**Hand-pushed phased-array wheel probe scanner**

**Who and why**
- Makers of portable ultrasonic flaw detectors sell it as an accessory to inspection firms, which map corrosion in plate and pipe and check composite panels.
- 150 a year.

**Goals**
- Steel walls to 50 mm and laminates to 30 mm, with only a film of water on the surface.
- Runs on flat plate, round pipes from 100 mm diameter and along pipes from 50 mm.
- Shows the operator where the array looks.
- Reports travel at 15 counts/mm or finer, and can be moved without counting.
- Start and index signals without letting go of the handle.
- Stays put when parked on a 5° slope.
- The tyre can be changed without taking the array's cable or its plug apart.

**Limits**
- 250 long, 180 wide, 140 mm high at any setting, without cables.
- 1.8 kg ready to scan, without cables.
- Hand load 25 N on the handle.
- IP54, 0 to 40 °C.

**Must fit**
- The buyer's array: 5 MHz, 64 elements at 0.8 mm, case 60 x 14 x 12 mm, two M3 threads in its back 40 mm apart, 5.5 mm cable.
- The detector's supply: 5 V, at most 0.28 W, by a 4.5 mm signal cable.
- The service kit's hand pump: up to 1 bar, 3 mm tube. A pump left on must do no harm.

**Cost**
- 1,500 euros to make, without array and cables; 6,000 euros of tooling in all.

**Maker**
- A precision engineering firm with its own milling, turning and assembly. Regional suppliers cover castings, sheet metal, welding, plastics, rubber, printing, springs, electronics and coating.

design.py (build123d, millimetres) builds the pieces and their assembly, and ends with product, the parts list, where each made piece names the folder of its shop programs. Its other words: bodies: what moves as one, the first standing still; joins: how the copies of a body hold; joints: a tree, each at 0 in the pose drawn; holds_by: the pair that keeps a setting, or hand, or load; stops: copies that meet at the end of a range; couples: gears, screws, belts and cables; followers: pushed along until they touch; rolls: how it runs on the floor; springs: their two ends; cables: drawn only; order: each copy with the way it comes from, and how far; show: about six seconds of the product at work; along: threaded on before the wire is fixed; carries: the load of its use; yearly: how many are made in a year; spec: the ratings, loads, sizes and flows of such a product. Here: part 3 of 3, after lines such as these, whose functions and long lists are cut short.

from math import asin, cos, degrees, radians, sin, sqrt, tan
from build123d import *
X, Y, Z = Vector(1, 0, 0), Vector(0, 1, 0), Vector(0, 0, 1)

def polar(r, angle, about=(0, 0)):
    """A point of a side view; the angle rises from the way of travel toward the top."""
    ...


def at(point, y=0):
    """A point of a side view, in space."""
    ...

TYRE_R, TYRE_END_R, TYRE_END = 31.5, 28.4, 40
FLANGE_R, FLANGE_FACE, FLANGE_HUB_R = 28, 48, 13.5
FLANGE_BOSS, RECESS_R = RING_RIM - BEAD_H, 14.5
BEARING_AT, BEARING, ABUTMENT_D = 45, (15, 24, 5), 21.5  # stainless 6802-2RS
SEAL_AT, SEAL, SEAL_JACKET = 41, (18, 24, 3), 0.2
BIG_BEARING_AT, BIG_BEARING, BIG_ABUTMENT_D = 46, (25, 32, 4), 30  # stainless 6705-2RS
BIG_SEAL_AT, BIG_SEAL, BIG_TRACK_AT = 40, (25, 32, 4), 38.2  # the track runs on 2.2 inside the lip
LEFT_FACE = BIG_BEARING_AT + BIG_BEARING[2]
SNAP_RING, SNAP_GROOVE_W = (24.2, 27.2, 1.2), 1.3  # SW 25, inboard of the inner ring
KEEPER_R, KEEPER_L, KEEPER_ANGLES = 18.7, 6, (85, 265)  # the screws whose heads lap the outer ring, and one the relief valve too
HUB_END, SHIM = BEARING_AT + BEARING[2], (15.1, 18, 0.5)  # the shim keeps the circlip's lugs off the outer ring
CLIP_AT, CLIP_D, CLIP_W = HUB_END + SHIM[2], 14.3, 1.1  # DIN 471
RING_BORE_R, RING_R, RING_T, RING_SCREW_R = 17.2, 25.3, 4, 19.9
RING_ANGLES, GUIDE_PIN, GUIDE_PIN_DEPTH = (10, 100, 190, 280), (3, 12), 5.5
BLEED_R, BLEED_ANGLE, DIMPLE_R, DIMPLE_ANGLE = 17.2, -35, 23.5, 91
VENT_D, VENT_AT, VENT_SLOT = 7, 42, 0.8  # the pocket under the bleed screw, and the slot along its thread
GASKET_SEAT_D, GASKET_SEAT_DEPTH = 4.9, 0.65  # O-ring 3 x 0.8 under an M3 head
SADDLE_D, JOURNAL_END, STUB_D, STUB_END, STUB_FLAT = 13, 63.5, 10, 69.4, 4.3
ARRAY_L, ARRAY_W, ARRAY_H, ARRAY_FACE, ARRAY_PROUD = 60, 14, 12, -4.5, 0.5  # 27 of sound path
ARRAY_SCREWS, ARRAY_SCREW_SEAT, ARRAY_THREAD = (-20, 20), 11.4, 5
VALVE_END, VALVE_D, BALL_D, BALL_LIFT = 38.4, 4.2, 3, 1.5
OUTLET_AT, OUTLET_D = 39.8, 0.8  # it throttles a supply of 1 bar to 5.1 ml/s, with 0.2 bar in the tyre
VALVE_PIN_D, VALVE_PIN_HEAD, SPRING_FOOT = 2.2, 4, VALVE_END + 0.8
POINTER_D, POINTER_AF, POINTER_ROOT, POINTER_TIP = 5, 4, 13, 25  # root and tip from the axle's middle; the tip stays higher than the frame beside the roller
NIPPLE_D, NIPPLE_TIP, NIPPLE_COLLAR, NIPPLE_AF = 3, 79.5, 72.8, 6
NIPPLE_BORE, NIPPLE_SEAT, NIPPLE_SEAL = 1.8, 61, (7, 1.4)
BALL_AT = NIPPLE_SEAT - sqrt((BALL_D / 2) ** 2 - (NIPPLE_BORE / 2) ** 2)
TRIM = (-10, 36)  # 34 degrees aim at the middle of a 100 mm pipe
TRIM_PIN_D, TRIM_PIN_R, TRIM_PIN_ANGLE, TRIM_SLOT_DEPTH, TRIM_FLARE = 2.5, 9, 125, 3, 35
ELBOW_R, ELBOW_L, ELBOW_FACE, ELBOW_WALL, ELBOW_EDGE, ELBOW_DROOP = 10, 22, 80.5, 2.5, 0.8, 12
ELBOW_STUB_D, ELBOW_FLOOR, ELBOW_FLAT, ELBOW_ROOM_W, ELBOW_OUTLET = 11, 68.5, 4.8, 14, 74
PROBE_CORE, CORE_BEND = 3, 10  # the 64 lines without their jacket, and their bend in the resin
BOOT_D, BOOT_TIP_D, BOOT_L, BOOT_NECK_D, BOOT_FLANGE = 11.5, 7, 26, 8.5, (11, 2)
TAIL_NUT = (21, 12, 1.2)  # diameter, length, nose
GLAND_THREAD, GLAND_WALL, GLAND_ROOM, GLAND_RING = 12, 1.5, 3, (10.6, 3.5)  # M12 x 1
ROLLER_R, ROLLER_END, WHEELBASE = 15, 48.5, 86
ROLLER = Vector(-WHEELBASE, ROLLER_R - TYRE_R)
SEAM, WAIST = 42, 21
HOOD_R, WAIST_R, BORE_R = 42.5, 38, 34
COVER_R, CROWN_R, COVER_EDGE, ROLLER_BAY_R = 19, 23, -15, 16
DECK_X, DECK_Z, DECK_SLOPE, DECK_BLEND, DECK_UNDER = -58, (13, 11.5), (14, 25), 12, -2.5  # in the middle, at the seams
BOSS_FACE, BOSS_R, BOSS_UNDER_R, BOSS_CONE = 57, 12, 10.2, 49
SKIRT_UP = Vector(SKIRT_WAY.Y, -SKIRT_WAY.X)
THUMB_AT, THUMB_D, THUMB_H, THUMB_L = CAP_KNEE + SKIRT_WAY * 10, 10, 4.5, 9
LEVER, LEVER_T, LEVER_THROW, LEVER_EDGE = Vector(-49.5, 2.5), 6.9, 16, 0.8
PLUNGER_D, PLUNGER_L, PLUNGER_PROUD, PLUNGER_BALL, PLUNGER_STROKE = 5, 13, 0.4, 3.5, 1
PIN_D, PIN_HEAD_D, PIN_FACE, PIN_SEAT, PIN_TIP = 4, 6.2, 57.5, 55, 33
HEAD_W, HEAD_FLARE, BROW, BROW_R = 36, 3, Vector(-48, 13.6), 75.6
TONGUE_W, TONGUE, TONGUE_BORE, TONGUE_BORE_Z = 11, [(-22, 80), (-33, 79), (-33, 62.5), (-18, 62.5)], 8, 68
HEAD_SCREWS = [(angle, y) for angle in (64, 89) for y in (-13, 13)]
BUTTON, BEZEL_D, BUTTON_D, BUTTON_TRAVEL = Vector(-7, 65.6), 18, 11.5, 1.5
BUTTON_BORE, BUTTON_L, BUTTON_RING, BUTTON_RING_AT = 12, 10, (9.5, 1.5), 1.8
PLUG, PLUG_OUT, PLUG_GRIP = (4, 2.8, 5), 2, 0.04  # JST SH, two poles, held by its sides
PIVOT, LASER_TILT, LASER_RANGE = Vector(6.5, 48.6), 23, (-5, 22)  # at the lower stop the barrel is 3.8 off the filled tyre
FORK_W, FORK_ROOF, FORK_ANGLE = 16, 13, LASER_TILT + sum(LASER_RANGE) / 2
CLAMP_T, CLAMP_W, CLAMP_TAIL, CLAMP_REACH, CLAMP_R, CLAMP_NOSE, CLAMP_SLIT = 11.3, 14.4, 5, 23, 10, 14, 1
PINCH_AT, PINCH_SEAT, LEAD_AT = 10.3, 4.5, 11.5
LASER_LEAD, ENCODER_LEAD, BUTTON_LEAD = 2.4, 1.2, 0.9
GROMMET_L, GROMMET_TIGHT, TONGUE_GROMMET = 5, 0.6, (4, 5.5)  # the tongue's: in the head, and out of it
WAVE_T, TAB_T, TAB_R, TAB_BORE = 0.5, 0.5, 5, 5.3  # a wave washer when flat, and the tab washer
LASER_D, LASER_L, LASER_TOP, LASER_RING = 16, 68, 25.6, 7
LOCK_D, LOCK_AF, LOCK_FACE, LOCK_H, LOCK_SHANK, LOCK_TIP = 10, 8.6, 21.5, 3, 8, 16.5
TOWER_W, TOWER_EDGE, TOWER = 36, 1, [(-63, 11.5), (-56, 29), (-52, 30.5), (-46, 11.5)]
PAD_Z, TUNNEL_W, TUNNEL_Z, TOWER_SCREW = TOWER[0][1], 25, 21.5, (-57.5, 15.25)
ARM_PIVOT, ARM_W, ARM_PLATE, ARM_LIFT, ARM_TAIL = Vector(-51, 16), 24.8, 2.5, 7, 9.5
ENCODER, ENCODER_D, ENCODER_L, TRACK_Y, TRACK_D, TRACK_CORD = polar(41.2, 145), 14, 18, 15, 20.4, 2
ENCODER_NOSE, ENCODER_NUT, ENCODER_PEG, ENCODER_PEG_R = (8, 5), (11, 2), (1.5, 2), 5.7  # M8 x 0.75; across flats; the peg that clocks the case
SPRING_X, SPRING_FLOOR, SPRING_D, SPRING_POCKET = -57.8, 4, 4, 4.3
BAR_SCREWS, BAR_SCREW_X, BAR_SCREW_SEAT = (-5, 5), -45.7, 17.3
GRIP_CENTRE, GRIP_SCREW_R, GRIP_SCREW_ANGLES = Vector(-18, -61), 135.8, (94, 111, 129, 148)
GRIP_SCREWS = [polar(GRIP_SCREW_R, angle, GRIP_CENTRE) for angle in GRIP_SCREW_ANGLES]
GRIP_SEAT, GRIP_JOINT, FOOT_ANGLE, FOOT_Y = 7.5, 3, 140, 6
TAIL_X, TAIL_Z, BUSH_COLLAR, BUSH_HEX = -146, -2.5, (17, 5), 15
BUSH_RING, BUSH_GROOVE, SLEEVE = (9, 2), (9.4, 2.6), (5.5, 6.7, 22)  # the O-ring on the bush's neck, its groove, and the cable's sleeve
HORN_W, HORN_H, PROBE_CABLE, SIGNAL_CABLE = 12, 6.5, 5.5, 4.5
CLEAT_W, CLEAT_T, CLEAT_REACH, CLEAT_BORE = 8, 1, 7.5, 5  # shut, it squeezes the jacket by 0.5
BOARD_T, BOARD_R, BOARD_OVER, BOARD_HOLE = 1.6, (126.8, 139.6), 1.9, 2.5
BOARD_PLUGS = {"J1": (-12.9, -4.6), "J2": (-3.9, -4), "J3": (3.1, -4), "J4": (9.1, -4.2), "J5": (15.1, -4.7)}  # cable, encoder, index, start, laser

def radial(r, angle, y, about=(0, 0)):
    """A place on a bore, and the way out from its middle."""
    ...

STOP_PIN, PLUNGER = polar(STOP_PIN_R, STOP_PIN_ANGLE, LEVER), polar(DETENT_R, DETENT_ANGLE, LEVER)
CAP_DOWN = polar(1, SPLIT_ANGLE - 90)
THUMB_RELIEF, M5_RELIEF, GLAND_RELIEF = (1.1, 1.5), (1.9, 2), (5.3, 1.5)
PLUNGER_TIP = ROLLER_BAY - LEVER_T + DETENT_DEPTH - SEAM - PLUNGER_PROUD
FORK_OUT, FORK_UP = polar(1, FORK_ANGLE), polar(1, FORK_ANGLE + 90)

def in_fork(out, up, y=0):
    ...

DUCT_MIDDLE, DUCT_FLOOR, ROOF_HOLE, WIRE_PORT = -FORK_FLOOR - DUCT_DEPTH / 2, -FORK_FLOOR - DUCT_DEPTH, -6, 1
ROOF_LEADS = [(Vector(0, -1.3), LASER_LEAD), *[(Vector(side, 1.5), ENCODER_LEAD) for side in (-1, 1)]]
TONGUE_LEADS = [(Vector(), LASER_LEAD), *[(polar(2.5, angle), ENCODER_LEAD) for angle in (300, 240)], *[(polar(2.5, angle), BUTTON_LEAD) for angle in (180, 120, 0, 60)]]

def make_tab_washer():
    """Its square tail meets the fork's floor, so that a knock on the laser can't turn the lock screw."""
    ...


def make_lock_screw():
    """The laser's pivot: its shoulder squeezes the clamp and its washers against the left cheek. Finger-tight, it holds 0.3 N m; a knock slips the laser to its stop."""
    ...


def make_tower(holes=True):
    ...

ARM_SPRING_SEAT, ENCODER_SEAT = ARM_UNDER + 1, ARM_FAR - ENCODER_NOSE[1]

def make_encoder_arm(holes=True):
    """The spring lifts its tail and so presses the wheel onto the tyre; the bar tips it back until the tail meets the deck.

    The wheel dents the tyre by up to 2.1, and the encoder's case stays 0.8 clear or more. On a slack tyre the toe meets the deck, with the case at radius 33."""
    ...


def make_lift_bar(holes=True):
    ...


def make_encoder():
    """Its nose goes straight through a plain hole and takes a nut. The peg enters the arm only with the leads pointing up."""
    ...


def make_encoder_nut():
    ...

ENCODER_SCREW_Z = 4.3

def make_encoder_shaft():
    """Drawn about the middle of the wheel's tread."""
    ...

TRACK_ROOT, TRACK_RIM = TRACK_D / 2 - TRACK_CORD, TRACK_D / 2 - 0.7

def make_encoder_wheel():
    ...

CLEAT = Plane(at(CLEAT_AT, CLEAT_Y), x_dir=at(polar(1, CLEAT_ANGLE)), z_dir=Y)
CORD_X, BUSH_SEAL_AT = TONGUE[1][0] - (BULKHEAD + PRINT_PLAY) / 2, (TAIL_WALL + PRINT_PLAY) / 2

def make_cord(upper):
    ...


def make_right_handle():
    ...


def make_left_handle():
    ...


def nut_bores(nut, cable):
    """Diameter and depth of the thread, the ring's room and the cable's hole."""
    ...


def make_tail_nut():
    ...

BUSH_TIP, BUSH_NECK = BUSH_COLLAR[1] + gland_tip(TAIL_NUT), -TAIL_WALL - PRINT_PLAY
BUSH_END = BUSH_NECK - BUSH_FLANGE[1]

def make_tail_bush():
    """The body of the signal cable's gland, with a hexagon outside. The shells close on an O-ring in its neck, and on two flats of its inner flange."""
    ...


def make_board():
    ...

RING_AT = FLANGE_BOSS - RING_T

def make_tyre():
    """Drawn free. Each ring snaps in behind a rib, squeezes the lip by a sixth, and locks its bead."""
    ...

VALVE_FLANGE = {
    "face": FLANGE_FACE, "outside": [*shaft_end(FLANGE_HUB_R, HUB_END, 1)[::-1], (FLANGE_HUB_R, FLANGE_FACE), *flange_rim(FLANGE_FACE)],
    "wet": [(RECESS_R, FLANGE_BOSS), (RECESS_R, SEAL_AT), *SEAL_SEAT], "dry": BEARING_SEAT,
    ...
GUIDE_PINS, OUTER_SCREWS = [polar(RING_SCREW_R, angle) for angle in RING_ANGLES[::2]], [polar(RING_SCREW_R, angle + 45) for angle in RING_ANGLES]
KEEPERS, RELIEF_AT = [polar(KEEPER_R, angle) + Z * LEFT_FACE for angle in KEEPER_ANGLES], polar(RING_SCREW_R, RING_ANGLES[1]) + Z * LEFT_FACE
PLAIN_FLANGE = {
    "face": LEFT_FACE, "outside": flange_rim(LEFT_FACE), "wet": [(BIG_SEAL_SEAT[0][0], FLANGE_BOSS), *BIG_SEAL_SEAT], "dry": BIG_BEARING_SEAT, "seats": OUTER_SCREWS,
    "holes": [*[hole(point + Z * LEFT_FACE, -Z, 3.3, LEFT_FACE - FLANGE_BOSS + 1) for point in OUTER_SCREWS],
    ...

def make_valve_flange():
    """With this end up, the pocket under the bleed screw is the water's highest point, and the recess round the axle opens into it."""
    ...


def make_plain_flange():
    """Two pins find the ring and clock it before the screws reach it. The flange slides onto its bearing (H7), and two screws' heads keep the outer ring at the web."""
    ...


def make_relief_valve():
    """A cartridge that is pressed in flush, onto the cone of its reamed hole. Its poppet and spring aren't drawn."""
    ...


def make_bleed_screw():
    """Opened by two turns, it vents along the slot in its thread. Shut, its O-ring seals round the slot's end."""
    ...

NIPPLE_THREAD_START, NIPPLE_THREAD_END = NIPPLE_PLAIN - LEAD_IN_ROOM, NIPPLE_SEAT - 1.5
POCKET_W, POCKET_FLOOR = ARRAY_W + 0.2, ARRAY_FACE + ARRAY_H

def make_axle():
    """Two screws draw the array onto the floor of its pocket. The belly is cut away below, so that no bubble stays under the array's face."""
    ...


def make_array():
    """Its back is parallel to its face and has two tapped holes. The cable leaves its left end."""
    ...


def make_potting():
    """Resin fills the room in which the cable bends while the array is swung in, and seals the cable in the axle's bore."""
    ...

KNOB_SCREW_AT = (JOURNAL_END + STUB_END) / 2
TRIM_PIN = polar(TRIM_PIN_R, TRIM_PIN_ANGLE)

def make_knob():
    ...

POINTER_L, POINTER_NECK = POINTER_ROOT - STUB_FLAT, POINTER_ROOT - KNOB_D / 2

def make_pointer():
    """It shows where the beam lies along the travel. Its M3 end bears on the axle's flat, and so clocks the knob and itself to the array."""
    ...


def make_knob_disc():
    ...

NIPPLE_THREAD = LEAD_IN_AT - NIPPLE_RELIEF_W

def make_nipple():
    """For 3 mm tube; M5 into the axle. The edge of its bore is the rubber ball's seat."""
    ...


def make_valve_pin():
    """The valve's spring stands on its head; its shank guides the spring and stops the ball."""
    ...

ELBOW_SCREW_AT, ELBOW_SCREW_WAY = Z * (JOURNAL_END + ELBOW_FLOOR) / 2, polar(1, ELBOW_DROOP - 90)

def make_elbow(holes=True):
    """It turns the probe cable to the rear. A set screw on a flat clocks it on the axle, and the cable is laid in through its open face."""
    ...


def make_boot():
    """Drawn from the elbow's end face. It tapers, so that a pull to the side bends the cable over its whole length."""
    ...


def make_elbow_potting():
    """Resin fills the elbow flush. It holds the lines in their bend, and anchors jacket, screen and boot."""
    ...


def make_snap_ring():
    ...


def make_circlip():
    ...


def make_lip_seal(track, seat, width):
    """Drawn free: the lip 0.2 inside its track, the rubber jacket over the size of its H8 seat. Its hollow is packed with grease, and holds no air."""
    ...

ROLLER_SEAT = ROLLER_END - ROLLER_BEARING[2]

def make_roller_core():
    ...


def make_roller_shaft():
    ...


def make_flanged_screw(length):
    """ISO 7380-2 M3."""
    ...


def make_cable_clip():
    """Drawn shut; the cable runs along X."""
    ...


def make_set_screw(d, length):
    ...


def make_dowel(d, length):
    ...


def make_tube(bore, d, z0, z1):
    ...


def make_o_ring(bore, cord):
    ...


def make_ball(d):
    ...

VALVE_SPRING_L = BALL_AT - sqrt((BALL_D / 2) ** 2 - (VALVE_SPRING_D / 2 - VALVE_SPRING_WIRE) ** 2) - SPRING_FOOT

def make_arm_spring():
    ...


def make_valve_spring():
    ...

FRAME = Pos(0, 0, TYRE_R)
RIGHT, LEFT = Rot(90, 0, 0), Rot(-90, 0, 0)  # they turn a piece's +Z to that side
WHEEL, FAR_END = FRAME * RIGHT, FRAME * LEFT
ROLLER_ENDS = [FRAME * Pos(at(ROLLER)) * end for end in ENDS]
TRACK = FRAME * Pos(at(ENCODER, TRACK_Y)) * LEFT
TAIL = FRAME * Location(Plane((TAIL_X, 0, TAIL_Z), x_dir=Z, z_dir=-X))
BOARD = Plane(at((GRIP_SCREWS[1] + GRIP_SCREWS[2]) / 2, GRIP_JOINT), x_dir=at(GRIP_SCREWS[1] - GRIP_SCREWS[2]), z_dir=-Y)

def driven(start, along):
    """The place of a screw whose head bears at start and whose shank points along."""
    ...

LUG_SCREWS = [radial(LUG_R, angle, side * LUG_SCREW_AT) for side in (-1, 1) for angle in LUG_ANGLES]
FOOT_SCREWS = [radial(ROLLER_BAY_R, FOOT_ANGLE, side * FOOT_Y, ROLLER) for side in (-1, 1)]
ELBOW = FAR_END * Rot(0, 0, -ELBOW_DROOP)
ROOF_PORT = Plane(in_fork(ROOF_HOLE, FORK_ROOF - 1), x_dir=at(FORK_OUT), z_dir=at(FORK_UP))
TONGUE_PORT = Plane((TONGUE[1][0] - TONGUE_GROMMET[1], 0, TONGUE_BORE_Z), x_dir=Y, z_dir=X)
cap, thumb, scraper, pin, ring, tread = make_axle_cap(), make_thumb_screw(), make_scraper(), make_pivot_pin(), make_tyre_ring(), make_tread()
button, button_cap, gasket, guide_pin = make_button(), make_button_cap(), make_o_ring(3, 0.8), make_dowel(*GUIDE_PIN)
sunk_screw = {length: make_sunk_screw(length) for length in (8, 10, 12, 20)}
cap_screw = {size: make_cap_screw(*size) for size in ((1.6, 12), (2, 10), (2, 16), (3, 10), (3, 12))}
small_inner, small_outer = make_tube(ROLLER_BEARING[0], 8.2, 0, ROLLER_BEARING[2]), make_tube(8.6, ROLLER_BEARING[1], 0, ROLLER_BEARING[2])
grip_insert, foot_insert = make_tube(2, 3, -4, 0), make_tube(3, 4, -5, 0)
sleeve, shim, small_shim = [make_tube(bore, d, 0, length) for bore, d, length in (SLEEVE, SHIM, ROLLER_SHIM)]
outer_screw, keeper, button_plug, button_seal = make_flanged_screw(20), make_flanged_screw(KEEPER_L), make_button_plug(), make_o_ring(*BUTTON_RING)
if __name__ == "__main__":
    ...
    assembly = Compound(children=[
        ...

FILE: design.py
        FRAME * Pos(at(PIVOT)) * RIGHT * make_lock_screw(),  # Lock screw-1
        FRAME * Pos(at(PIVOT, -CLAMP_W / 2)) * RIGHT * Rot(0, 0, FORK_ANGLE) * make_tab_washer(),  # Tab washer-1
        FRAME * Pos(at(PIVOT, CLAMP_W / 2)) * LEFT * make_tube(5.3, 10, 0, WAVE_T),  # Laser wave washer-1
        FRAME * Pos(at(PIVOT)) * LEFT * make_tube(5.1, 10, CLAMP_W / 2 + WAVE_T, FORK_W / 2),  # Laser washer-1
        FRAME * make_tower(),  # Tower-1
        *[FRAME * driven((TOWER_SCREW[0], side * TOWER_SCREW[1], DECK_UNDER), Z) * sunk_screw[20] for side in (-1, 1)],  # Tower screw
        FRAME * Pos(at(ARM_PIVOT, TOWER_W / 2)) * RIGHT * make_dowel(PIN_D, TOWER_W),  # Arm pin-1
        FRAME * make_encoder_arm(),  # Encoder arm-1
        FRAME * Pos(SPRING_X, 0, SPRING_FLOOR) * make_arm_spring(),  # Arm spring-1
        FRAME * make_lift_bar(),  # Lift bar-1
        *[FRAME * driven((BAR_SCREW_X, y, BAR_SCREW_SEAT), Z) * cap_screw[2, 10] for y in BAR_SCREWS],  # Bar screw
        FRAME * Pos(at(ENCODER, ENCODER_SEAT)) * LEFT * make_encoder(),  # Encoder-1
        FRAME * Pos(at(ENCODER, ENCODER_SEAT + ARM_PLATE)) * LEFT * make_encoder_nut(),  # Encoder nut-1
        TRACK * make_encoder_shaft(),  # Encoder shaft-1
        TRACK * make_encoder_wheel(),  # Encoder wheel-1
        TRACK * make_o_ring(2 * TRACK_ROOT, TRACK_CORD),  # Encoder tread-1
        TRACK * driven((4, 0, ENCODER_SCREW_Z), -X) * make_set_screw(2, 3),  # Encoder screw-1
        FRAME * make_right_handle(),  # Right handle-1
        FRAME * make_left_handle(),  # Left handle-1
        FRAME * make_cord(True),  # Upper cord-1
        FRAME * make_cord(False),  # Lower cord-1
        *[FRAME * driven(at(point, -GRIP_SEAT), Y) * cap_screw[2, 16] for point in GRIP_SCREWS],  # Grip screw
        *[FRAME * driven(at(point, GRIP_JOINT if k else TONGUE_W / 2), Y) * grip_insert for k, point in enumerate(GRIP_SCREWS)],  # Grip insert
        *[FRAME * driven(*place) * sunk_screw[12] for place in FOOT_SCREWS],  # Foot screw
        *[FRAME * driven(*radial(CROWN_R + 0.1, FOOT_ANGLE, side * FOOT_Y, ROLLER)) * foot_insert for side in (-1, 1)],  # Foot insert
        FRAME * Location(BOARD) * make_board(),  # Board-1
        TAIL * make_tail_bush(),  # Tail bush-1
        TAIL * Pos(0, 0, -BUSH_SEAL_AT) * make_o_ring(*BUSH_RING),  # Bush seal-1
        TAIL * Pos(0, 0, BUSH_TIP - SLEEVE[2]) * sleeve,  # Tail grommet-1
        TAIL * Pos(0, 0, BUSH_COLLAR[1]) * make_tail_nut(),  # Tail nut-1

        TAIL * Pos(0, 0, BUSH_TIP) * make_tube(SIGNAL_CABLE, GLAND_RING[0], 0, GLAND_RING[1]),  # Tail seal-1
        FRAME * Location(CLEAT) * foot_insert,  # Clip insert-1
        FRAME * Location(CLEAT) * make_cable_clip(),  # Cable clip-1
        FRAME * Location(CLEAT) * Pos(0, 0, 2 * CLEAT_T) * make_flanged_screw(6),  # Clip screw-1
        WHEEL * make_axle(),  # Axle-1
        WHEEL * make_array(),  # Array-1
        *[WHEEL * driven((0, ARRAY_SCREW_SEAT, z), -Y) * sunk_screw[8] for z in ARRAY_SCREWS],  # Array screw
        WHEEL * make_potting(),  # Potting-1
        WHEEL * make_knob(),  # Knob-1
        WHEEL * make_knob_disc(),  # Knob disc-1
        WHEEL * driven((0, -POINTER_ROOT, KNOB_SCREW_AT), Y) * make_pointer(),  # Pointer-1
        WHEEL * Pos(TRIM_PIN + Z * (JOURNAL_END - 3)) * make_dowel(TRIM_PIN_D, 8),  # Trim pin-1
        WHEEL * make_nipple(),  # Nipple-1
        WHEEL * Pos(0, 0, STUB_END - NIPPLE_SEAL[1] / 2) * make_o_ring(5, 1),  # Nipple seal-1
        WHEEL * Pos(0, 0, BALL_AT) * make_ball(BALL_D),  # Valve ball-1
        WHEEL * Pos(0, 0, SPRING_FOOT) * make_valve_spring(),  # Valve spring-1
        WHEEL * make_valve_pin(),  # Valve pin-1
        ELBOW * make_elbow(),  # Elbow-1
        ELBOW * driven(ELBOW_SCREW_AT + ELBOW_SCREW_WAY * (ELBOW_FLAT + 5), -ELBOW_SCREW_WAY) * make_set_screw(3, 5),  # Elbow screw-1
        ELBOW * driven((-ELBOW_L, 0, ELBOW_OUTLET), X) * make_boot(),  # Boot-1
        ELBOW * make_elbow_potting(),  # Elbow potting-1
        WHEEL * make_tyre(),  # Tyre-1
        WHEEL * make_valve_flange(),  # Valve flange-1
        FAR_END * make_plain_flange(),  # Plain flange-1
        *[end * ring for end in (WHEEL, FAR_END)],  # Tyre ring
        *[WHEEL * driven(polar(RING_SCREW_R, angle) + Z * RING_AT, Z) * cap_screw[3, 10] for angle in RING_ANGLES],  # Inner screw
        *[FAR_END * Pos(point + Z * (FLANGE_BOSS + GUIDE_PIN_DEPTH - GUIDE_PIN[1])) * guide_pin for point in GUIDE_PINS],  # Guide pin
        *[FAR_END * Pos(point + Z * LEFT_FACE) * outer_screw for point in OUTER_SCREWS],  # Outer screw
        *[FAR_END * Pos(point) * keeper for point in KEEPERS],  # Keeper screw
        FAR_END * Pos(RELIEF_AT) * make_relief_valve(),  # Relief valve-1
        WHEEL * Pos(polar(BLEED_R, BLEED_ANGLE) + Z * FLANGE_FACE) * make_bleed_screw(),  # Bleed screw-1
        *[end * Pos(point + Z * (sizes["face"] - GASKET_SEAT_DEPTH / 2)) * gasket for end, sizes in ((WHEEL, VALVE_FLANGE), (FAR_END, PLAIN_FLANGE)) for point in sizes["seats"]],  # Screw seal
        WHEEL * Pos(0, 0, SEAL_AT) * make_lip_seal(*SEAL),  # Lip seal-1
        WHEEL * Pos(0, 0, BEARING_AT) * make_tube(BEARING[0], 17.9, 0, BEARING[2]),  # Wheel bearing inner-1
        WHEEL * Pos(0, 0, BEARING_AT) * make_tube(18.3, BEARING[1], 0, BEARING[2]),  # Wheel bearing outer-1
        WHEEL * Pos(0, 0, HUB_END) * shim,  # Wheel shim-1
        WHEEL * Pos(0, 0, CLIP_AT) * make_circlip(),  # Circlip-1
        FAR_END * Pos(0, 0, BIG_SEAL_AT) * make_lip_seal(*BIG_SEAL),  # Big lip seal-1
        FAR_END * Pos(0, 0, BIG_BEARING_AT) * make_tube(BIG_BEARING[0], 27.2, 0, BIG_BEARING[2]),  # Big bearing inner-1
        FAR_END * Pos(0, 0, BIG_BEARING_AT) * make_tube(27.6, BIG_BEARING[1], 0, BIG_BEARING[2]),  # Big bearing outer-1
        FAR_END * Pos(0, 0, BIG_BEARING_AT - SNAP_RING[2]) * make_snap_ring(),  # Snap ring-1
        ROLLER_ENDS[0] * make_roller_shaft(),  # Roller shaft-1
        ROLLER_ENDS[0] * make_roller_core(),  # Roller core-1
        *[end * tread for end in ROLLER_ENDS],  # Tread
        *[end * Pos(0, 0, ROLLER_SEAT) * small_inner for end in ROLLER_ENDS],  # Roller bearing inner
        *[end * Pos(0, 0, ROLLER_SEAT) * small_outer for end in ROLLER_ENDS],  # Roller bearing outer
        *[end * Pos(0, 0, ROLLER_END) * small_shim for end in ROLLER_ENDS],  # Roller shim
        *[end * Pos(0, 0, BOSS_FACE) * sunk_screw[10] for end in ROLLER_ENDS],  # Roller screw
    ])

# ---------------------------------------------------------------- product


def copies(name, count, first=1):
    return [f"{name}-{k}" for k in range(first, first + count)]


def made(name, material, finish, **more):
    return {name: {"folder": name.lower().replace(" ", "_"), "material": material, "finish": finish, **more}}


def bought(what, *names, **more):
    return {name: {"bought": what, **more} for name in names}


def thread(male, d, pitch, start, end):
    return {"male": male, "d": d, "pitch": pitch, "from": tuple(start), "to": tuple(end)}


def world(point):
    return tuple(Vector(point) + Z * TYRE_R)


def put(names, way=None, travel=30, **more):
    return {"put": [names] if isinstance(names, str) else names, **({"from": tuple(way), "travel": travel} if way else {}), **more}


def one_by_one(name, places, travel=14):
    return [put(copy, -along, travel) for copy, (_, along) in zip(copies(name, len(places)), places)]


def hinge(name, on, moves, point, axis, **more):
    return {"name": name, "type": "hinge", "on": on, "moves": moves, "at": world(point), "axis": tuple(axis), **more}


def cable(d, *stations, finish="black rubber"):
    return {"d": d, "finish": finish, "through": [[body, world(point), tuple(Vector(way).normalized())] for body, point, way in stations]}


def in_grip(r, angle, y, way=1):
    return "frame", at(polar(r, angle, GRIP_CENTRE), y), at(polar(way, angle + 90))


def to_board(plug, dx=0):
    return "frame", BOARD.from_local_coords(Vector(BOARD_PLUGS[plug]) + Vector(dx, 0, BOARD_T + 4)), Y


def gland_thread(nut):
    return thread(False, GLAND_THREAD, 1, Z * 0, Z * nut_bores(nut, 0)[0][1])


def flanged_screw(name, length):
    return bought(f"flanged button head screw ISO 7380-2 M3 x {length}, stainless", name, material="stainless steel 316", finish=STEEL, grams=round(0.3 + length / 22, 1),
                  threads=[thread(True, 3, 0.5, Z * 0, -Z * length)])


def in_clip(x):
    return "frame", CLEAT.from_local_coords((x, CLEAT_REACH, CLEAT_T + CLEAT_BORE / 2)), -CLEAT.x_dir


def in_elbow(reach):
    way = at(polar(1, 180 + ELBOW_DROOP))
    return "axle", way * reach + Y * ELBOW_OUTLET, way


def spare_turn(side, k):
    """From a button's plug once round inside the bore, which lets the plug come out of the cheek with its button."""
    middle = BUTTON + Vector(0.7, 0)
    return [("frame", at(BUTTON + Vector(k - 0.5, 0), side * (HEAD_W / 2 - BUTTON_L - PLUG_OUT)), -side * Y),
            ("frame", at(polar(2, 300, middle), side * (2.5 + k)), at(polar(1, -30), -side * 0.3)),
            *[("frame", at(polar(3.6, angle, middle), side * (1.4 + k)), at(polar(1, angle + 90))) for angle in (0, 90)]]


def from_head(lead, plug, dx=0):
    """From the buttons' bore through the tongue and its grommet, and along the grip to a plug of the board."""
    point, before = TONGUE_LEADS[lead][0], BOARD.from_local_coords(Vector(BOARD_PLUGS[plug]) + Vector(dx + 4, -0.5, BOARD_T + 7))
    return [*[("frame", TONGUE_PORT.from_local_coords(point + Z * z), -X) for z in (26, sum(TONGUE_GROMMET), -1)], in_grip(130.5 + point.Y * 0.6, 106, point.X * 0.6 - 5),
            ("frame", before, -BOARD.x_dir), to_board(plug, dx)]


def up_the_duct(lead):
    """Behind the laser's clamp, and through the grommet in the fork's roof."""
    point, up = ROOF_LEADS[lead][0], at(FORK_UP)
    return [("frame", in_fork(DUCT_MIDDLE + point.X * 0.7, 5.5, point.Y * 1.2), up), *[("frame", ROOF_PORT.from_local_coords(point + Z * z), up) for z in (0, GROMMET_L)]]


ALLOY, GREY, BLACK, ORANGE, STEEL = "aluminium 6061-T6", "#8d9295 paint", "#26272b anodised", "#f29410 anodised", "stainless steel"
LASER_UNIT, ENCODER_UNIT = "line laser module 16 x 68, 650 nm 1 mW, 3 V 30 mA", "sealed magnetic encoder 14 x 18, 1200 counts a turn, 5 V 20 mA"
BUTTON_UNIT = "sealed snap-in push button for a 12 hole, with two-pole socket, momentary, 24 V 0.1 A, IP65"
PLUNGER_UNIT = "ball spring plunger 5 x 13, smooth, stainless, heavy spring 19 to 30 N"
BIG_BEARING_UNIT = "stainless ball bearing 6705-2RS, 25 x 32 x 4"
SILICONE, BLACK_SCREW = {"material": "silicone", "finish": "black rubber"}, {"material": "stainless steel 304", "finish": "blackened steel"}
ALONG_ARM, ALONG_LASER = polar(1, LASER_TILT), polar(1, LASER_TILT + 90)

product = {
    "name": "Phased-array wheel probe scanner",
    "yearly": 150,
    "pieces": {
        **made("Hood", ALLOY, GREY), **made("Right side", ALLOY, GREY), **made("Left side", ALLOY, GREY), **made("Head", ALLOY, GREY), **made("Tower", ALLOY, GREY),
        **made("Right handle", "PA12", "#484a53 paint"), **made("Left handle", "PA12", "#484a53 paint"),
        **made("Axle cap", "aluminium 7075-T6", BLACK), **made("Laser clamp", ALLOY, BLACK), **made("Encoder arm", ALLOY, BLACK), **made("Encoder wheel", ALLOY, BLACK),
        **made("Brake lever", ALLOY, ORANGE), **made("Lift bar", ALLOY, "#e07810 anodised"),
        **made("Valve flange", ALLOY, "#3c3c44 anodised"), **made("Plain flange", ALLOY, "#3c3c44 anodised"),
        **made("Elbow", ALLOY, BLACK), **made("Tail nut", ALLOY, BLACK, threads=[gland_thread(TAIL_NUT)]),
        **made("Roller core", ALLOY, BLACK), **made("Roller shaft", "stainless steel 303", STEEL), **made("Tread", "rubber NBR", "black rubber"),
        **made("Tyre", "rubber NR", "#b5a67c plastic"), **made("Tyre ring", "stainless steel 316", STEEL),
        **made("Axle", "stainless steel 316", STEEL, threads=[thread(False, 5, 0.8, Z * NIPPLE_THREAD_START, Z * NIPPLE_THREAD_END)]),
        **made("Knob", "stainless steel 303", STEEL), **made("Knob disc", ALLOY, "#45454d anodised"),
        **made("Pointer", "stainless steel 303", STEEL, threads=[thread(True, 3, 0.5, -Z * POINTER_L, -Z * POINTER_NECK)]),
        **made("Nipple", "stainless steel 303", STEEL, threads=[thread(True, 5, 0.8, Z * NIPPLE_SEAT, Z * NIPPLE_THREAD)]),
        **made("Thumb screw", "stainless steel 303", STEEL, threads=[thread(True, 3, 0.5, -Z * THUMB_L, -Z * 1.5)]),
        **made("Lock screw", "stainless steel 303", STEEL, threads=[thread(True, 5, 0.8, -Z * LOCK_TIP, -Z * FORK_W / 2)]),
        **made("Pivot pin", "stainless steel 303", STEEL), **made("Valve pin", "stainless steel 303", STEEL), **made("Tab washer", "stainless steel 304", STEEL),
        **made("Tail bush", "stainless steel 303", STEEL, threads=[thread(True, GLAND_THREAD, 1, Z * BUSH_TIP, Z * (BUSH_COLLAR[1] + GLAND_RELIEF[1]))]),
        **made("Scraper", "acetal (POM)", "white plastic"), **made("Board", "FR4", "green plastic"),
        **made("Arm spring", "stainless steel 304", STEEL), **made("Valve spring", "stainless steel 304", STEEL),
        **bought("phased array 5 MHz, 64 elements at 0.8 mm, immersion case 60 x 14 x 12", "Array", finish=STEEL, grams=39,
                 threads=[thread(False, 3, 0.5, (0, POCKET_FLOOR, z), (0, POCKET_FLOOR - ARRAY_THREAD, z)) for z in ARRAY_SCREWS]),
        **bought("epoxy potting resin, 1.2 ml", "Potting", finish="black plastic", grams=1.4), **bought("epoxy potting resin, 3.5 ml", "Elbow potting", finish="black plastic", grams=4),
        **bought("tapered bend relief boot for 5.5 cable and an 8.5 hole, 26 long, EPDM", "Boot", material="rubber EPDM", finish="black rubber", grams=1.6),
        **bought(LASER_UNIT, "Laser", finish=BLACK, grams=24), **bought(LASER_UNIT, "Laser ring", finish="brass", grams=2), **bought(LASER_UNIT, "Laser lens", finish=BLACK, grams=4),
        **bought(ENCODER_UNIT, "Encoder", finish=BLACK, grams=12, threads=[thread(True, ENCODER_NOSE[0], 0.75, Z * 0, Z * ENCODER_NOSE[1])]),
        **bought(ENCODER_UNIT, "Encoder shaft", finish=STEEL, grams=1),
        **bought("panel nut M8 x 0.75, 11 across flats, 2 thick, stainless", "Encoder nut", material="stainless steel 304", finish=STEEL, grams=0.9,
                 threads=[thread(False, ENCODER_NOSE[0], 0.75, Z * 0, Z * ENCODER_NUT[1])]),
        **bought(BUTTON_UNIT, "Button", material="PA6", finish="black plastic", grams=3), **bought(BUTTON_UNIT, "Button cap", finish="#1f62dc plastic", grams=1),
        **bought("JST SH plug, 2 poles", "Button plug", material="PA6", finish="white plastic", grams=0.05),
        **bought(PLUNGER_UNIT, "Plunger", finish=STEEL, grams=1), **bought(PLUNGER_UNIT, "Plunger ball", finish=STEEL, grams=0.2),
        **bought("relief valve cartridge 5.5 x 8, acetal with EPDM seat, opens at 0.17 bar, 6 ml/s at 0.2 bar", "Relief valve", material="acetal (POM)", finish="black plastic", grams=0.2),
        **bought("slot-vented socket cap screw M3 x 6, stainless", "Bleed screw", material="stainless steel 316", finish=STEEL, grams=0.7,
                 threads=[thread(True, 3, 0.5, Z * 0, Z * (VENT_AT - FLANGE_FACE))]),
        **bought("BEARING 6802", "Wheel bearing inner", "Wheel bearing outer", finish=STEEL), **bought("BEARING 686", "Roller bearing inner", "Roller bearing outer", finish=STEEL),
        **bought(BIG_BEARING_UNIT, "Big bearing inner", finish=STEEL, grams=2.5), **bought(BIG_BEARING_UNIT, "Big bearing outer", finish=STEEL, grams=4.5),
        **bought("radial shaft seal 18 x 24 x 3 NBR", "Lip seal", material="rubber NBR", finish="black rubber", grams=1),
        **bought("radial shaft seal 25 x 32 x 4 NBR", "Big lip seal", material="rubber NBR", finish="black rubber", grams=2),
        **bought("circlip DIN 471 15 x 1, stainless", "Circlip", material="stainless spring steel 301", finish=STEEL, flexible=True, grams=0.7),
        **bought("snap ring SW 25 for shafts, stainless", "Snap ring", material="stainless spring steel 301", finish=STEEL, flexible=True, grams=1.1),
        **bought("cable gland sealing ring 4.5 x 10.6 x 3.5 EPDM", "Tail seal", material="rubber EPDM", finish="black rubber", grams=0.3),
        **bought("slit grommet for a 4.5 hole, cable 2.4, silicone", "Clamp grommet", **SILICONE, grams=0.1),
        **bought("slit sealing insert for a 6.5 hole, 3 cables, silicone", "Head grommet", **SILICONE, grams=0.1),
        **bought("slit sealing insert for an 8 hole, 7 cables, silicone", "Tongue grommet", **SILICONE, grams=0.5),
        **bought("sleeve grommet 5.5 x 6.7 x 22, silicone", "Tail grommet", **SILICONE, grams=0.3),
        **bought("closed-cell sponge sealing cord 1.5, 147 long", "Upper cord", material="foam", finish="black rubber", grams=0.1),
        **bought("closed-cell sponge sealing cord 1.5, 148 long", "Lower cord", material="foam", finish="black rubber", grams=0.1),
        **bought("P-clip 5, 8 wide, nylon", "Cable clip", material="PA6", finish="black plastic", grams=0.4),
        **bought("shim washer DIN 988 5 x 10 x 0.3, stainless", "Laser washer", material="stainless steel 304", finish=STEEL, grams=0.1),
        **bought("inner-ring shim 15 x 18 x 0.5, stainless", "Wheel shim", material="stainless steel 304", finish=STEEL, grams=0.3),
        **bought("inner-ring shim 6 x 8 x 0.8, stainless", "Roller shim", material="stainless steel 304", finish=STEEL, grams=0.1),
        **bought("check valve ball 3, EPDM 70 Shore", "Valve ball", material="rubber EPDM", finish="black rubber", grams=0.02),
        # The encoder's tread is drawn as it lies stretched in its groove, 16.4 inside
        **bought("O-ring 16 x 2 NBR", "Encoder tread", material="rubber NBR", finish="black rubber", grams=0.2),
        **bought("ORING 3x0.8", "Screw seal"), **bought("ORING 5x1", "Nipple seal"), **bought("ORING 9x2", "Bush seal"), **bought("ORING 9.5x1.5", "Button seal"),
        **bought("DIN137 M4", "Lever washer", finish=STEEL), **bought("DIN137 M5", "Laser wave washer", finish=STEEL),
        **bought("ISO2338 4x14", "Stop pin", finish=STEEL), **bought("ISO2338 4x36", "Arm pin", finish=STEEL), **bought("ISO2338 2.5x8", "Trim pin", finish=STEEL),
        **bought("ISO2338 3x12", "Guide pin", material="stainless steel 316", finish=STEEL),
        **bought("INSERT M2x4", "Grip insert"), **bought("INSERT M3x5", "Foot insert", "Clip insert"),
        # Set screws, the pointer, the nipple, the encoder's nut and the screws of wheel, roller and frame go in with a medium threadlocker, which is not drawn
        **flanged_screw("Outer screw", 20), **flanged_screw("Keeper screw", KEEPER_L), **flanged_screw("Clip screw", 6),
        **bought("ISO10642 M3x8", "Lug screw", "Array screw", finish=STEEL), **bought("ISO10642 M3x10", "Head screw", "Roller screw", finish=STEEL),
        **bought("ISO10642 M3x12", "Foot screw", finish=STEEL), **bought("ISO10642 M3x20", "Tower screw", finish=STEEL),
        **bought("ISO4762 M1.6x12", "Scraper screw", finish=STEEL), **bought("ISO4762 M2x10", "Pinch screw", "Bar screw", finish=STEEL),
        **bought("ISO4762 M2x16", "Grip screw", **BLACK_SCREW), **bought("ISO4762 M3x10", "Inner screw", finish=STEEL),
        **bought("ISO4762 M3x12", "Cap screw", **BLACK_SCREW),
        **bought("ISO4026 M3x5", "Elbow screw", finish=STEEL), **bought("ISO4026 M2x3", "Encoder screw", finish=STEEL),
    },
    "bodies": {
        "frame": ["Hood-1"],
        "axle": ["Axle-1", "Array-1", "Potting-1", *copies("Array screw", 2), "Knob-1", "Knob disc-1", "Pointer-1", "Trim pin-1", "Nipple-1", "Nipple seal-1", "Valve spring-1",
                 "Valve pin-1", "Elbow-1", "Elbow screw-1", "Boot-1", "Elbow potting-1", "Wheel bearing inner-1", "Big bearing inner-1", "Snap ring-1", "Wheel shim-1", "Circlip-1"],
        "wheel": ["Tyre-1", "Valve flange-1", "Plain flange-1", *copies("Tyre ring", 2), *copies("Inner screw", 4), *copies("Outer screw", 4), "Bleed screw-1", *copies("Screw seal", 5),
                  *copies("Guide pin", 2), *copies("Keeper screw", 2), "Relief valve-1", "Lip seal-1", "Big lip seal-1", "Wheel bearing outer-1", "Big bearing outer-1"],
        "ball": ["Valve ball-1"],
        "roller": ["Roller core-1", *copies("Tread", 2), *copies("Roller bearing outer", 2)],
        "lever": ["Brake lever-1"],
        "detent ball": ["Plunger ball-1"],
        "encoder arm": ["Encoder arm-1", "Lift bar-1", *copies("Bar screw", 2), "Encoder-1", "Encoder nut-1"],
        "encoder wheel": ["Encoder shaft-1", "Encoder wheel-1", "Encoder tread-1", "Encoder screw-1"],
        "laser": ["Laser clamp-1", "Pinch screw-1", "Clamp grommet-1", "Laser-1", "Laser ring-1", "Laser lens-1"],
        "start button": ["Button cap-1"],
        "index button": ["Button cap-2"],
    },
    "joins": [
        ["Pivot pin-1", "Right side-1", "press"], ["Pivot pin-2", "Left side-1", "press"], ["Stop pin-1", "Hood-1", "press"], ["Arm pin-1", "Tower-1", "press"], ["Trim pin-1", "Knob-1", "press"],
        # The knurled inserts are melted in with a hot tip
        *[[insert, "Left handle-1", "press"] for insert in (*copies("Grip insert", 4), "Foot insert-2", "Clip insert-1")], ["Foot insert-1", "Right handle-1", "press"],
        # The pressed outer rings sit in N7 seats, with retaining compound; the inner rings slide on, and are held both ways
        *[[part, "Valve flange-1", "press"] for part in ("Lip seal-1", "Wheel bearing outer-1")],
        *[[part, "Plain flange-1", "press"] for part in ("Big lip seal-1", "Relief valve-1", *copies("Guide pin", 2))],
        *[[ring, "Roller core-1", "press"] for ring in copies("Roller bearing outer", 2)],
        # The treads are stretched over the core's ribs
        *[[tread, "Roller core-1", "press"] for tread in copies("Tread", 2)],
        *[[grommet, "Head-1", "press"] for grommet in ("Head grommet-1", "Tongue grommet-1")], ["Clamp grommet-1", "Laser clamp-1", "press"], ["Tail grommet-1", "Tail bush-1", "press"],
        ["Laser-1", "Laser clamp-1", "clamp"], ["Potting-1", "Axle-1", "glue"], ["Elbow potting-1", "Elbow-1", "glue"], ["Boot-1", "Elbow-1", "snap"],
        ["Plunger-1", "Hood-1", "press"], *[join for k in (1, 2) for join in ([f"Button-{k}", "Head-1", "snap"], [f"Button plug-{k}", f"Button-{k}", "press"])],
    ],
    "joints": [
        hinge("trim", "frame", "axle", (0, 0, 0), Y, range=TRIM, holds_by=["Axle cap-1", "Axle-1"]),
        hinge("tyre", "axle", "wheel", (0, 0, 0), Y),
        hinge("roller", "frame", "roller", at(ROLLER), Y),
        hinge("brake", "frame", "lever", at(LEVER, -SEAM - LEVER_T / 2), Y, range=[0, LEVER_THROW], holds_by=["Plunger ball-1", "Brake lever-1"]),
        {"name": "detent", "type": "slide", "on": "frame", "moves": "detent ball", "at": world(at(PLUNGER, -SEAM)), "axis": tuple(Y), "range": [PLUNGER_TIP - PLUNGER_STROKE, PLUNGER_TIP]},
        hinge("encoder lift", "frame", "encoder arm", at(ARM_PIVOT), -Y, range=[0, ARM_LIFT]),
        hinge("encoder", "encoder arm", "encoder wheel", at(ENCODER, TRACK_Y), Y),
        hinge("laser tilt", "frame", "laser", at(PIVOT), -Y, range=LASER_RANGE, holds_by=["Laser wave washer-1", "Laser clamp-1"]),
        {"name": "fill valve", "type": "slide", "on": "axle", "moves": "ball", "at": world(-Y * BALL_AT), "axis": tuple(Y), "range": [0, BALL_LIFT], "holds_by": "load"},
        *[{"name": name, "type": "slide", "on": "frame", "moves": f"{name} button", "at": world(at(BUTTON, side * HEAD_W / 2)), "axis": tuple(-side * Y), "range": [0, BUTTON_TRAVEL]}
          for name, side in (("start", -1), ("index", 1))],
    ],
    "stops": [
        *[{"joint": "trim", "at": end, "between": ["Trim pin-1", "Right side-1"]} for end in TRIM],
        *[{"joint": "brake", "at": end, "between": ["Brake lever-1", "Stop pin-1"]} for end in (0, LEVER_THROW)],
        *[{"joint": "laser tilt", "at": end, "between": ["Laser clamp-1", "Head-1"]} for end in LASER_RANGE],
        {"joint": "encoder lift", "at": 0, "between": ["Encoder tread-1", "Tyre-1"]}, {"joint": "encoder lift", "at": ARM_LIFT, "between": ["Encoder arm-1", "Hood-1"]},
        {"joint": "fill valve", "at": 0, "between": ["Valve ball-1", "Nipple-1"]}, {"joint": "fill valve", "at": BALL_LIFT, "between": ["Valve ball-1", "Valve pin-1"]},
    ],
    "couples": [{"follows": "encoder", "drive": "tyre", "between": ["Encoder tread-1", "Tyre-1"], "friction": True}],
    "followers": [{"joint": "detent", "between": ["Plunger ball-1", "Brake lever-1"], "toward": -1}],
    "springs": [
        {"copy": "Arm spring-1", "from": ["frame", world((SPRING_X, 0, SPRING_FLOOR))], "to": ["encoder arm", world((SPRING_X, 0, ARM_SPRING_SEAT))]},
        {"copy": "Valve spring-1", "from": ["axle", world(-Y * SPRING_FOOT)], "to": ["ball", world(-Y * (SPRING_FOOT + VALVE_SPRING_L))]},
    ],
    "rolls": {"along": [1, 0, 0], "wheels": [["tyre", "Tyre-1"], ["roller", *copies("Tread", 2)]]},
    # One rail: 5 V, 56 mA from the flaw detector, by the signal cable to J1, through a 100 mA resettable fuse.
    # Encoder, 20 mA: J2, two twisted pairs; A and B go on to J1.  Laser, 30 mA: J5, through a series resistor.
    # Index and start buttons: J3 and J4, debounced by U1, on to J1.  Array: its own cable of 64 coaxial lines to the detector's pulsers.
    # The leads are threaded with their keyed plugs on, the encoder's first, while the fork and both ends of the buttons' bore are open.
    # Each button's pair has a plug at both ends, and hangs out of its cheek until the button is plugged on.
    # Axle, array, elbow, boot and cable are one probe, which is potted, given its plug and tested before the wheel slides on.
    # Both cables are 2.5 m long and end in plugs at the detector; only their first lengths are drawn
    "cables": [
        cable(PROBE_CORE, ("axle", Y * ARRAY_L / 2, Y), ("axle", Y * (ELBOW_OUTLET - CORE_BEND), Y), in_elbow(CORE_BEND)),
        cable(PROBE_CABLE, in_elbow(CORE_BEND), in_elbow(ELBOW_L + BOOT_L), ("frame", (-82, ELBOW_OUTLET, -12), -X), ("frame", (-109.5, 46.5, -10), (-0.05, -1, 0.1)),
              in_clip(CLEAT_W / 2), in_clip(-CLEAT_W / 2), ("frame", (-172, 18.5, -1), (-1, -0.05, 0)), ("frame", (-220, 16.8, -5.5), (-1, 0, -0.16)),
              ("frame", (-252, 16.8, -13), (-1, 0, -0.3)), finish="#3a3b42 rubber"),
        cable(SIGNAL_CABLE, ("frame", (-202, 0, -10.5), (1, 0, 0.2)), ("frame", (TAIL_X - 18, 0, TAIL_Z), X), ("frame", (TAIL_X - BUSH_END, 0, TAIL_Z), X),
              ("frame", (-125.5, -2, 11), (0.3, -0.1, 1)), in_grip(131, 138, -4, -1), in_grip(130, 129.5, -5, -1), finish="#3a3b42 rubber"),
        cable(1.5, in_grip(130, 129.5, -5, -1), to_board("J1")),
        cable(LASER_LEAD, ("laser", at(PIVOT + ALONG_ARM * CLAMP_REACH + ALONG_LASER * LASER_TOP), at(ALONG_LASER)), ("laser", (8, 0, 87.5), -X), ("laser", (2, 0, 79), (0.15, 0, -1)),
              ("laser", at(PIVOT + ALONG_ARM * LEAD_AT + ALONG_LASER * 8), -at(ALONG_LASER)), ("laser", at(PIVOT + ALONG_ARM * LEAD_AT - ALONG_LASER * 6), -at(ALONG_LASER)),
              ("frame", (10.5, -1, 39.3), (-1, 0, 0)), ("frame", in_fork(DUCT_MIDDLE, -3, -1.6), at(FORK_UP)), *up_the_duct(0), *from_head(0, "J5")),
        *[cable(ENCODER_LEAD, ("encoder arm", at(polar(ENCODER_D / 2, 110 - 25 * k, ENCODER), 4), at(polar(1, 110 - 15 * k))), ("frame", (-28, 4, 42 - 3.5 * k), X),
                ("frame", (-13, 1.5 + 0.7 * side, 38.8), (1, 0, 0.1)), ("frame", in_fork(DUCT_FLOOR - 1.5, WIRE_PORT - 0.5, 1.3 + 0.7 * side), at(FORK_OUT + FORK_UP * 0.5)),
                *up_the_duct(1 + k), *from_head(1 + k, "J2", side)) for k, side in enumerate((-1, 1))],
        *[cable(BUTTON_LEAD, *spare_turn(side, k), *from_head(lead + k, plug, k - 0.5)) for side, lead, plug in ((-1, 3, "J4"), (1, 5, "J3")) for k in (0, 1)],
    ],
    # The tyre and the O-rings that are "opened" stay whole, and are stretched over their seats
    "order": [
        {"group": "axle", "steps": [
            put("Axle-1"), put("Array-1", path=[[0, -12, -5], [0, 0, -20]], turn={"at": world((0, ARRAY_L / 2, POCKET_FLOOR)), "axis": tuple(X), "angle": 22}),
            put(copies("Array screw", 2), Z, 12), put("Potting-1", in_place="poured"), put("Elbow-1", Y, 10), put("Elbow screw-1", Z, 10), put("Boot-1", in_elbow(0)[2], 10),
            put("Elbow potting-1", in_place="poured"), put(["Big bearing inner-1", "Big bearing outer-1"], -Y, 125), put("Snap ring-1", -Y, 125)]},
        {"group": "flange 1", "steps": [put("Valve flange-1"), put("Lip seal-1", Y, 15), put(["Wheel bearing inner-1", "Wheel bearing outer-1"], -Y, 15)]},
        {"group": "flange 2", "steps": [put("Plain flange-1"), put("Big lip seal-1", -Y, 15), put("Relief valve-1", Y, 12), put(copies("Guide pin", 2), -Y, 15)]},
        {"group": "knob", "steps": [put("Knob-1"), put("Trim pin-1", Y, 10)]},
        {"group": "wheel", "steps": [
            put("Tyre ring-1"), put("Tyre-1", in_place="opened"), put("@flange 1", -Y, 20), put(copies("Inner screw", 4), Y, 100), put("Tyre ring-2", Y, 20),
            put("@flange 2", Y, 20), put(copies("Screw seal", 4, 2), Y, 10), put(copies("Outer screw", 4), Y, 20), put("@axle", Y, 130), put(copies("Keeper screw", 2), Y, 10),
            put("Wheel shim-1", -Y, 35), put("Circlip-1", -Y, 35), put("Screw seal-1", -Y, 10), put("Bleed screw-1", -Y, 12), put("@knob", -Y, 15), put("Pointer-1", -Z, 12),
            put("Valve pin-1", -Y, 40), put("Valve spring-1", -Y, 40), put("Valve ball-1", -Y, 15), put("Nipple seal-1", -Y, 10), put("Knob disc-1", -Y, 10), put("Nipple-1", -Y, 15)]},

        {"group": "encoder", "steps": [
            put("Encoder arm-1"), put("Lift bar-1", Z, 10), put(copies("Bar screw", 2), -Z, 20), put(["Encoder-1", "Encoder shaft-1"], -Y, 30), put("Encoder nut-1", Y, 15),
            put("Encoder wheel-1", Y, 15), put("Encoder tread-1", in_place="opened"), put("Encoder screw-1", X, 10), put("Tower-1", path=[[-20, 0, 0]]), put("Arm pin-1", -Y, 40)]},
        *[{"group": f"side {k}", "steps": [put(frame), put(f"Pivot pin-{k}", side * Y, 30), put(f"Scraper-{k}", -side * Y, 25), put(copies("Scraper screw", 2, 2 * k - 1), -side * Y, 25), *more]}
          for k, side, frame, more in ((1, -1, "Right side-1", [put("Brake lever-1", Y, 20), put("Lever washer-1", Y, 20)]), (2, 1, "Left side-1", []))],
        *[{"group": f"button {k}", "steps": [put([f"Button-{k}", f"Button cap-{k}"]), put(f"Button seal-{k}", in_place="opened"), put(f"Button plug-{k}", way, 8)]} for k, way in ((1, Y), (2, -Y))],
        {"group": "bush", "steps": [put("Tail bush-1"), put("Bush seal-1", in_place="opened"), put("Tail grommet-1", X, 25)]},
        {"group": "left handle", "steps": [put("Left handle-1"), put(copies("Grip insert", 4), -Y, 15), put("Foot insert-2", -FOOT_SCREWS[0][1], 12), put("Clip insert-1", Y, 10),
                                           put("Board-1", -Y, 15), put("@bush", -Y, 20)]},
        {"group": "right handle", "steps": [put("Right handle-1"), put("Foot insert-1", -FOOT_SCREWS[0][1], 12), put(["Upper cord-1", "Lower cord-1"], Y, 10)]},
        {"group": "roller", "steps": [
            put("Roller core-1"), put("Tread-1", -Y, 50), put("Tread-2", Y, 50), put("Roller shaft-1", -Y, 110),
            *[put([f"Roller bearing inner-{k}", f"Roller bearing outer-{k}"], side * Y, 15) for k, side in ((1, -1), (2, 1))],
            put("Roller shim-1", -Y, 10), put("Roller shim-2", Y, 10)]},
        {"group": "laser", "steps": [put("Laser clamp-1"), put(["Laser-1", "Laser ring-1", "Laser lens-1"], at(ALONG_LASER), 55), put("Pinch screw-1", -Y, 15),
                                     put("Clamp grommet-1", -at(ALONG_LASER), 8), put("Laser wave washer-1", Y, 10), put("Laser washer-1", Y, 10), put("Tab washer-1", -Y, 10)]},
        put("Hood-1"), put("Head-1", at(polar(1, 70)), 20), *one_by_one("Head screw", [radial(BORE_R, angle, y) for angle, y in HEAD_SCREWS]),
        put("Arm spring-1", Z, 15), put("@encoder", Z, 20), put(copies("Tower screw", 2), -Z, 25),
        put("Head grommet-1", path=[tuple(at(FORK_UP) * -6), tuple(at(FORK_OUT) * 30)]), put("@laser", at(FORK_OUT), 30), put("Lock screw-1", -Y, 40),
        put("@button 1", -Y, 20), put("@button 2", Y, 20), put("Tongue grommet-1", -X, 12),
        put("@left handle", Y, 70), put("@right handle", -Y, 70), put(copies("Grip screw", 4), -Y, 25), *one_by_one("Foot screw", FOOT_SCREWS), put("Tail seal-1", -X, 12), put("Tail nut-1", -X, 20),
        put("Stop pin-1", -Y, 12), put(["Plunger-1", "Plunger ball-1"], -Y, 16), put("@side 1", -Y, 20), put("@side 2", Y, 20), *one_by_one("Lug screw", LUG_SCREWS),
        put("@roller", -Z, 40), put("Roller screw-1", -Y, 15), put("Roller screw-2", Y, 15),
        put("@wheel", at(CAP_DOWN), 70), put(copies("Axle cap", 2), at(CAP_DOWN), 20), put(copies("Cap screw", 2), at(CAP_DOWN), 16), put(copies("Thumb screw", 2), -at(SKIRT_UP), 14),
        put("Cable clip-1", Y, 10), put("Clip screw-1", Y, 12),
    ],
    "show": [
        {"move": {"laser tilt": 14, "trim": 20}, "seconds": 1}, {"move": {"trim": 0, "start": BUTTON_TRAVEL}, "seconds": 0.6}, {"move": {"start": 0, "roll": 220}, "seconds": 2.2, "steady": True},
        {"move": {"encoder lift": ARM_LIFT, "index": BUTTON_TRAVEL}, "seconds": 0.5}, {"move": {"encoder lift": 0, "index": 0}, "seconds": 0.4},
        {"move": {"roll": 0}, "seconds": 1.6, "steady": True}, {"move": {"brake": LEVER_THROW, "laser tilt": 0}, "seconds": 0.6},
    ],
    "carries": [{"on": ["Right handle-1", "Left handle-1"], "newtons": 25}],
    # The wheel is filled knob up by a hand pump, at 1 bar at most, until water leaves the open bleed screw.
    # The pump is taken off, the screw is shut, and 10 ml from a syringe give the tyre its 0.1 bar.
    # With the screw shut and the pump still on, the relief valve passes all that the throttle lets in, and holds the tyre at 0.2 bar: radius 33.6, in the hood's 34.
    "spec": {"size": [200, 160, 120], "grams": 1300, "volts": 5, "watts": 0.28, "ip": 54,
             "loads": [{"in": "Tyre-1", "bar": 0.2}],
             "flows": [{"of": "water", "bar": 1, "in": world(-Y * (NIPPLE_TIP - 1)), "out": world((SEAL[0] / 2 - 1, -OUTLET_AT, 0)), "open": {"fill valve": BALL_LIFT}, "shut": {"fill valve": 0}}]},
}
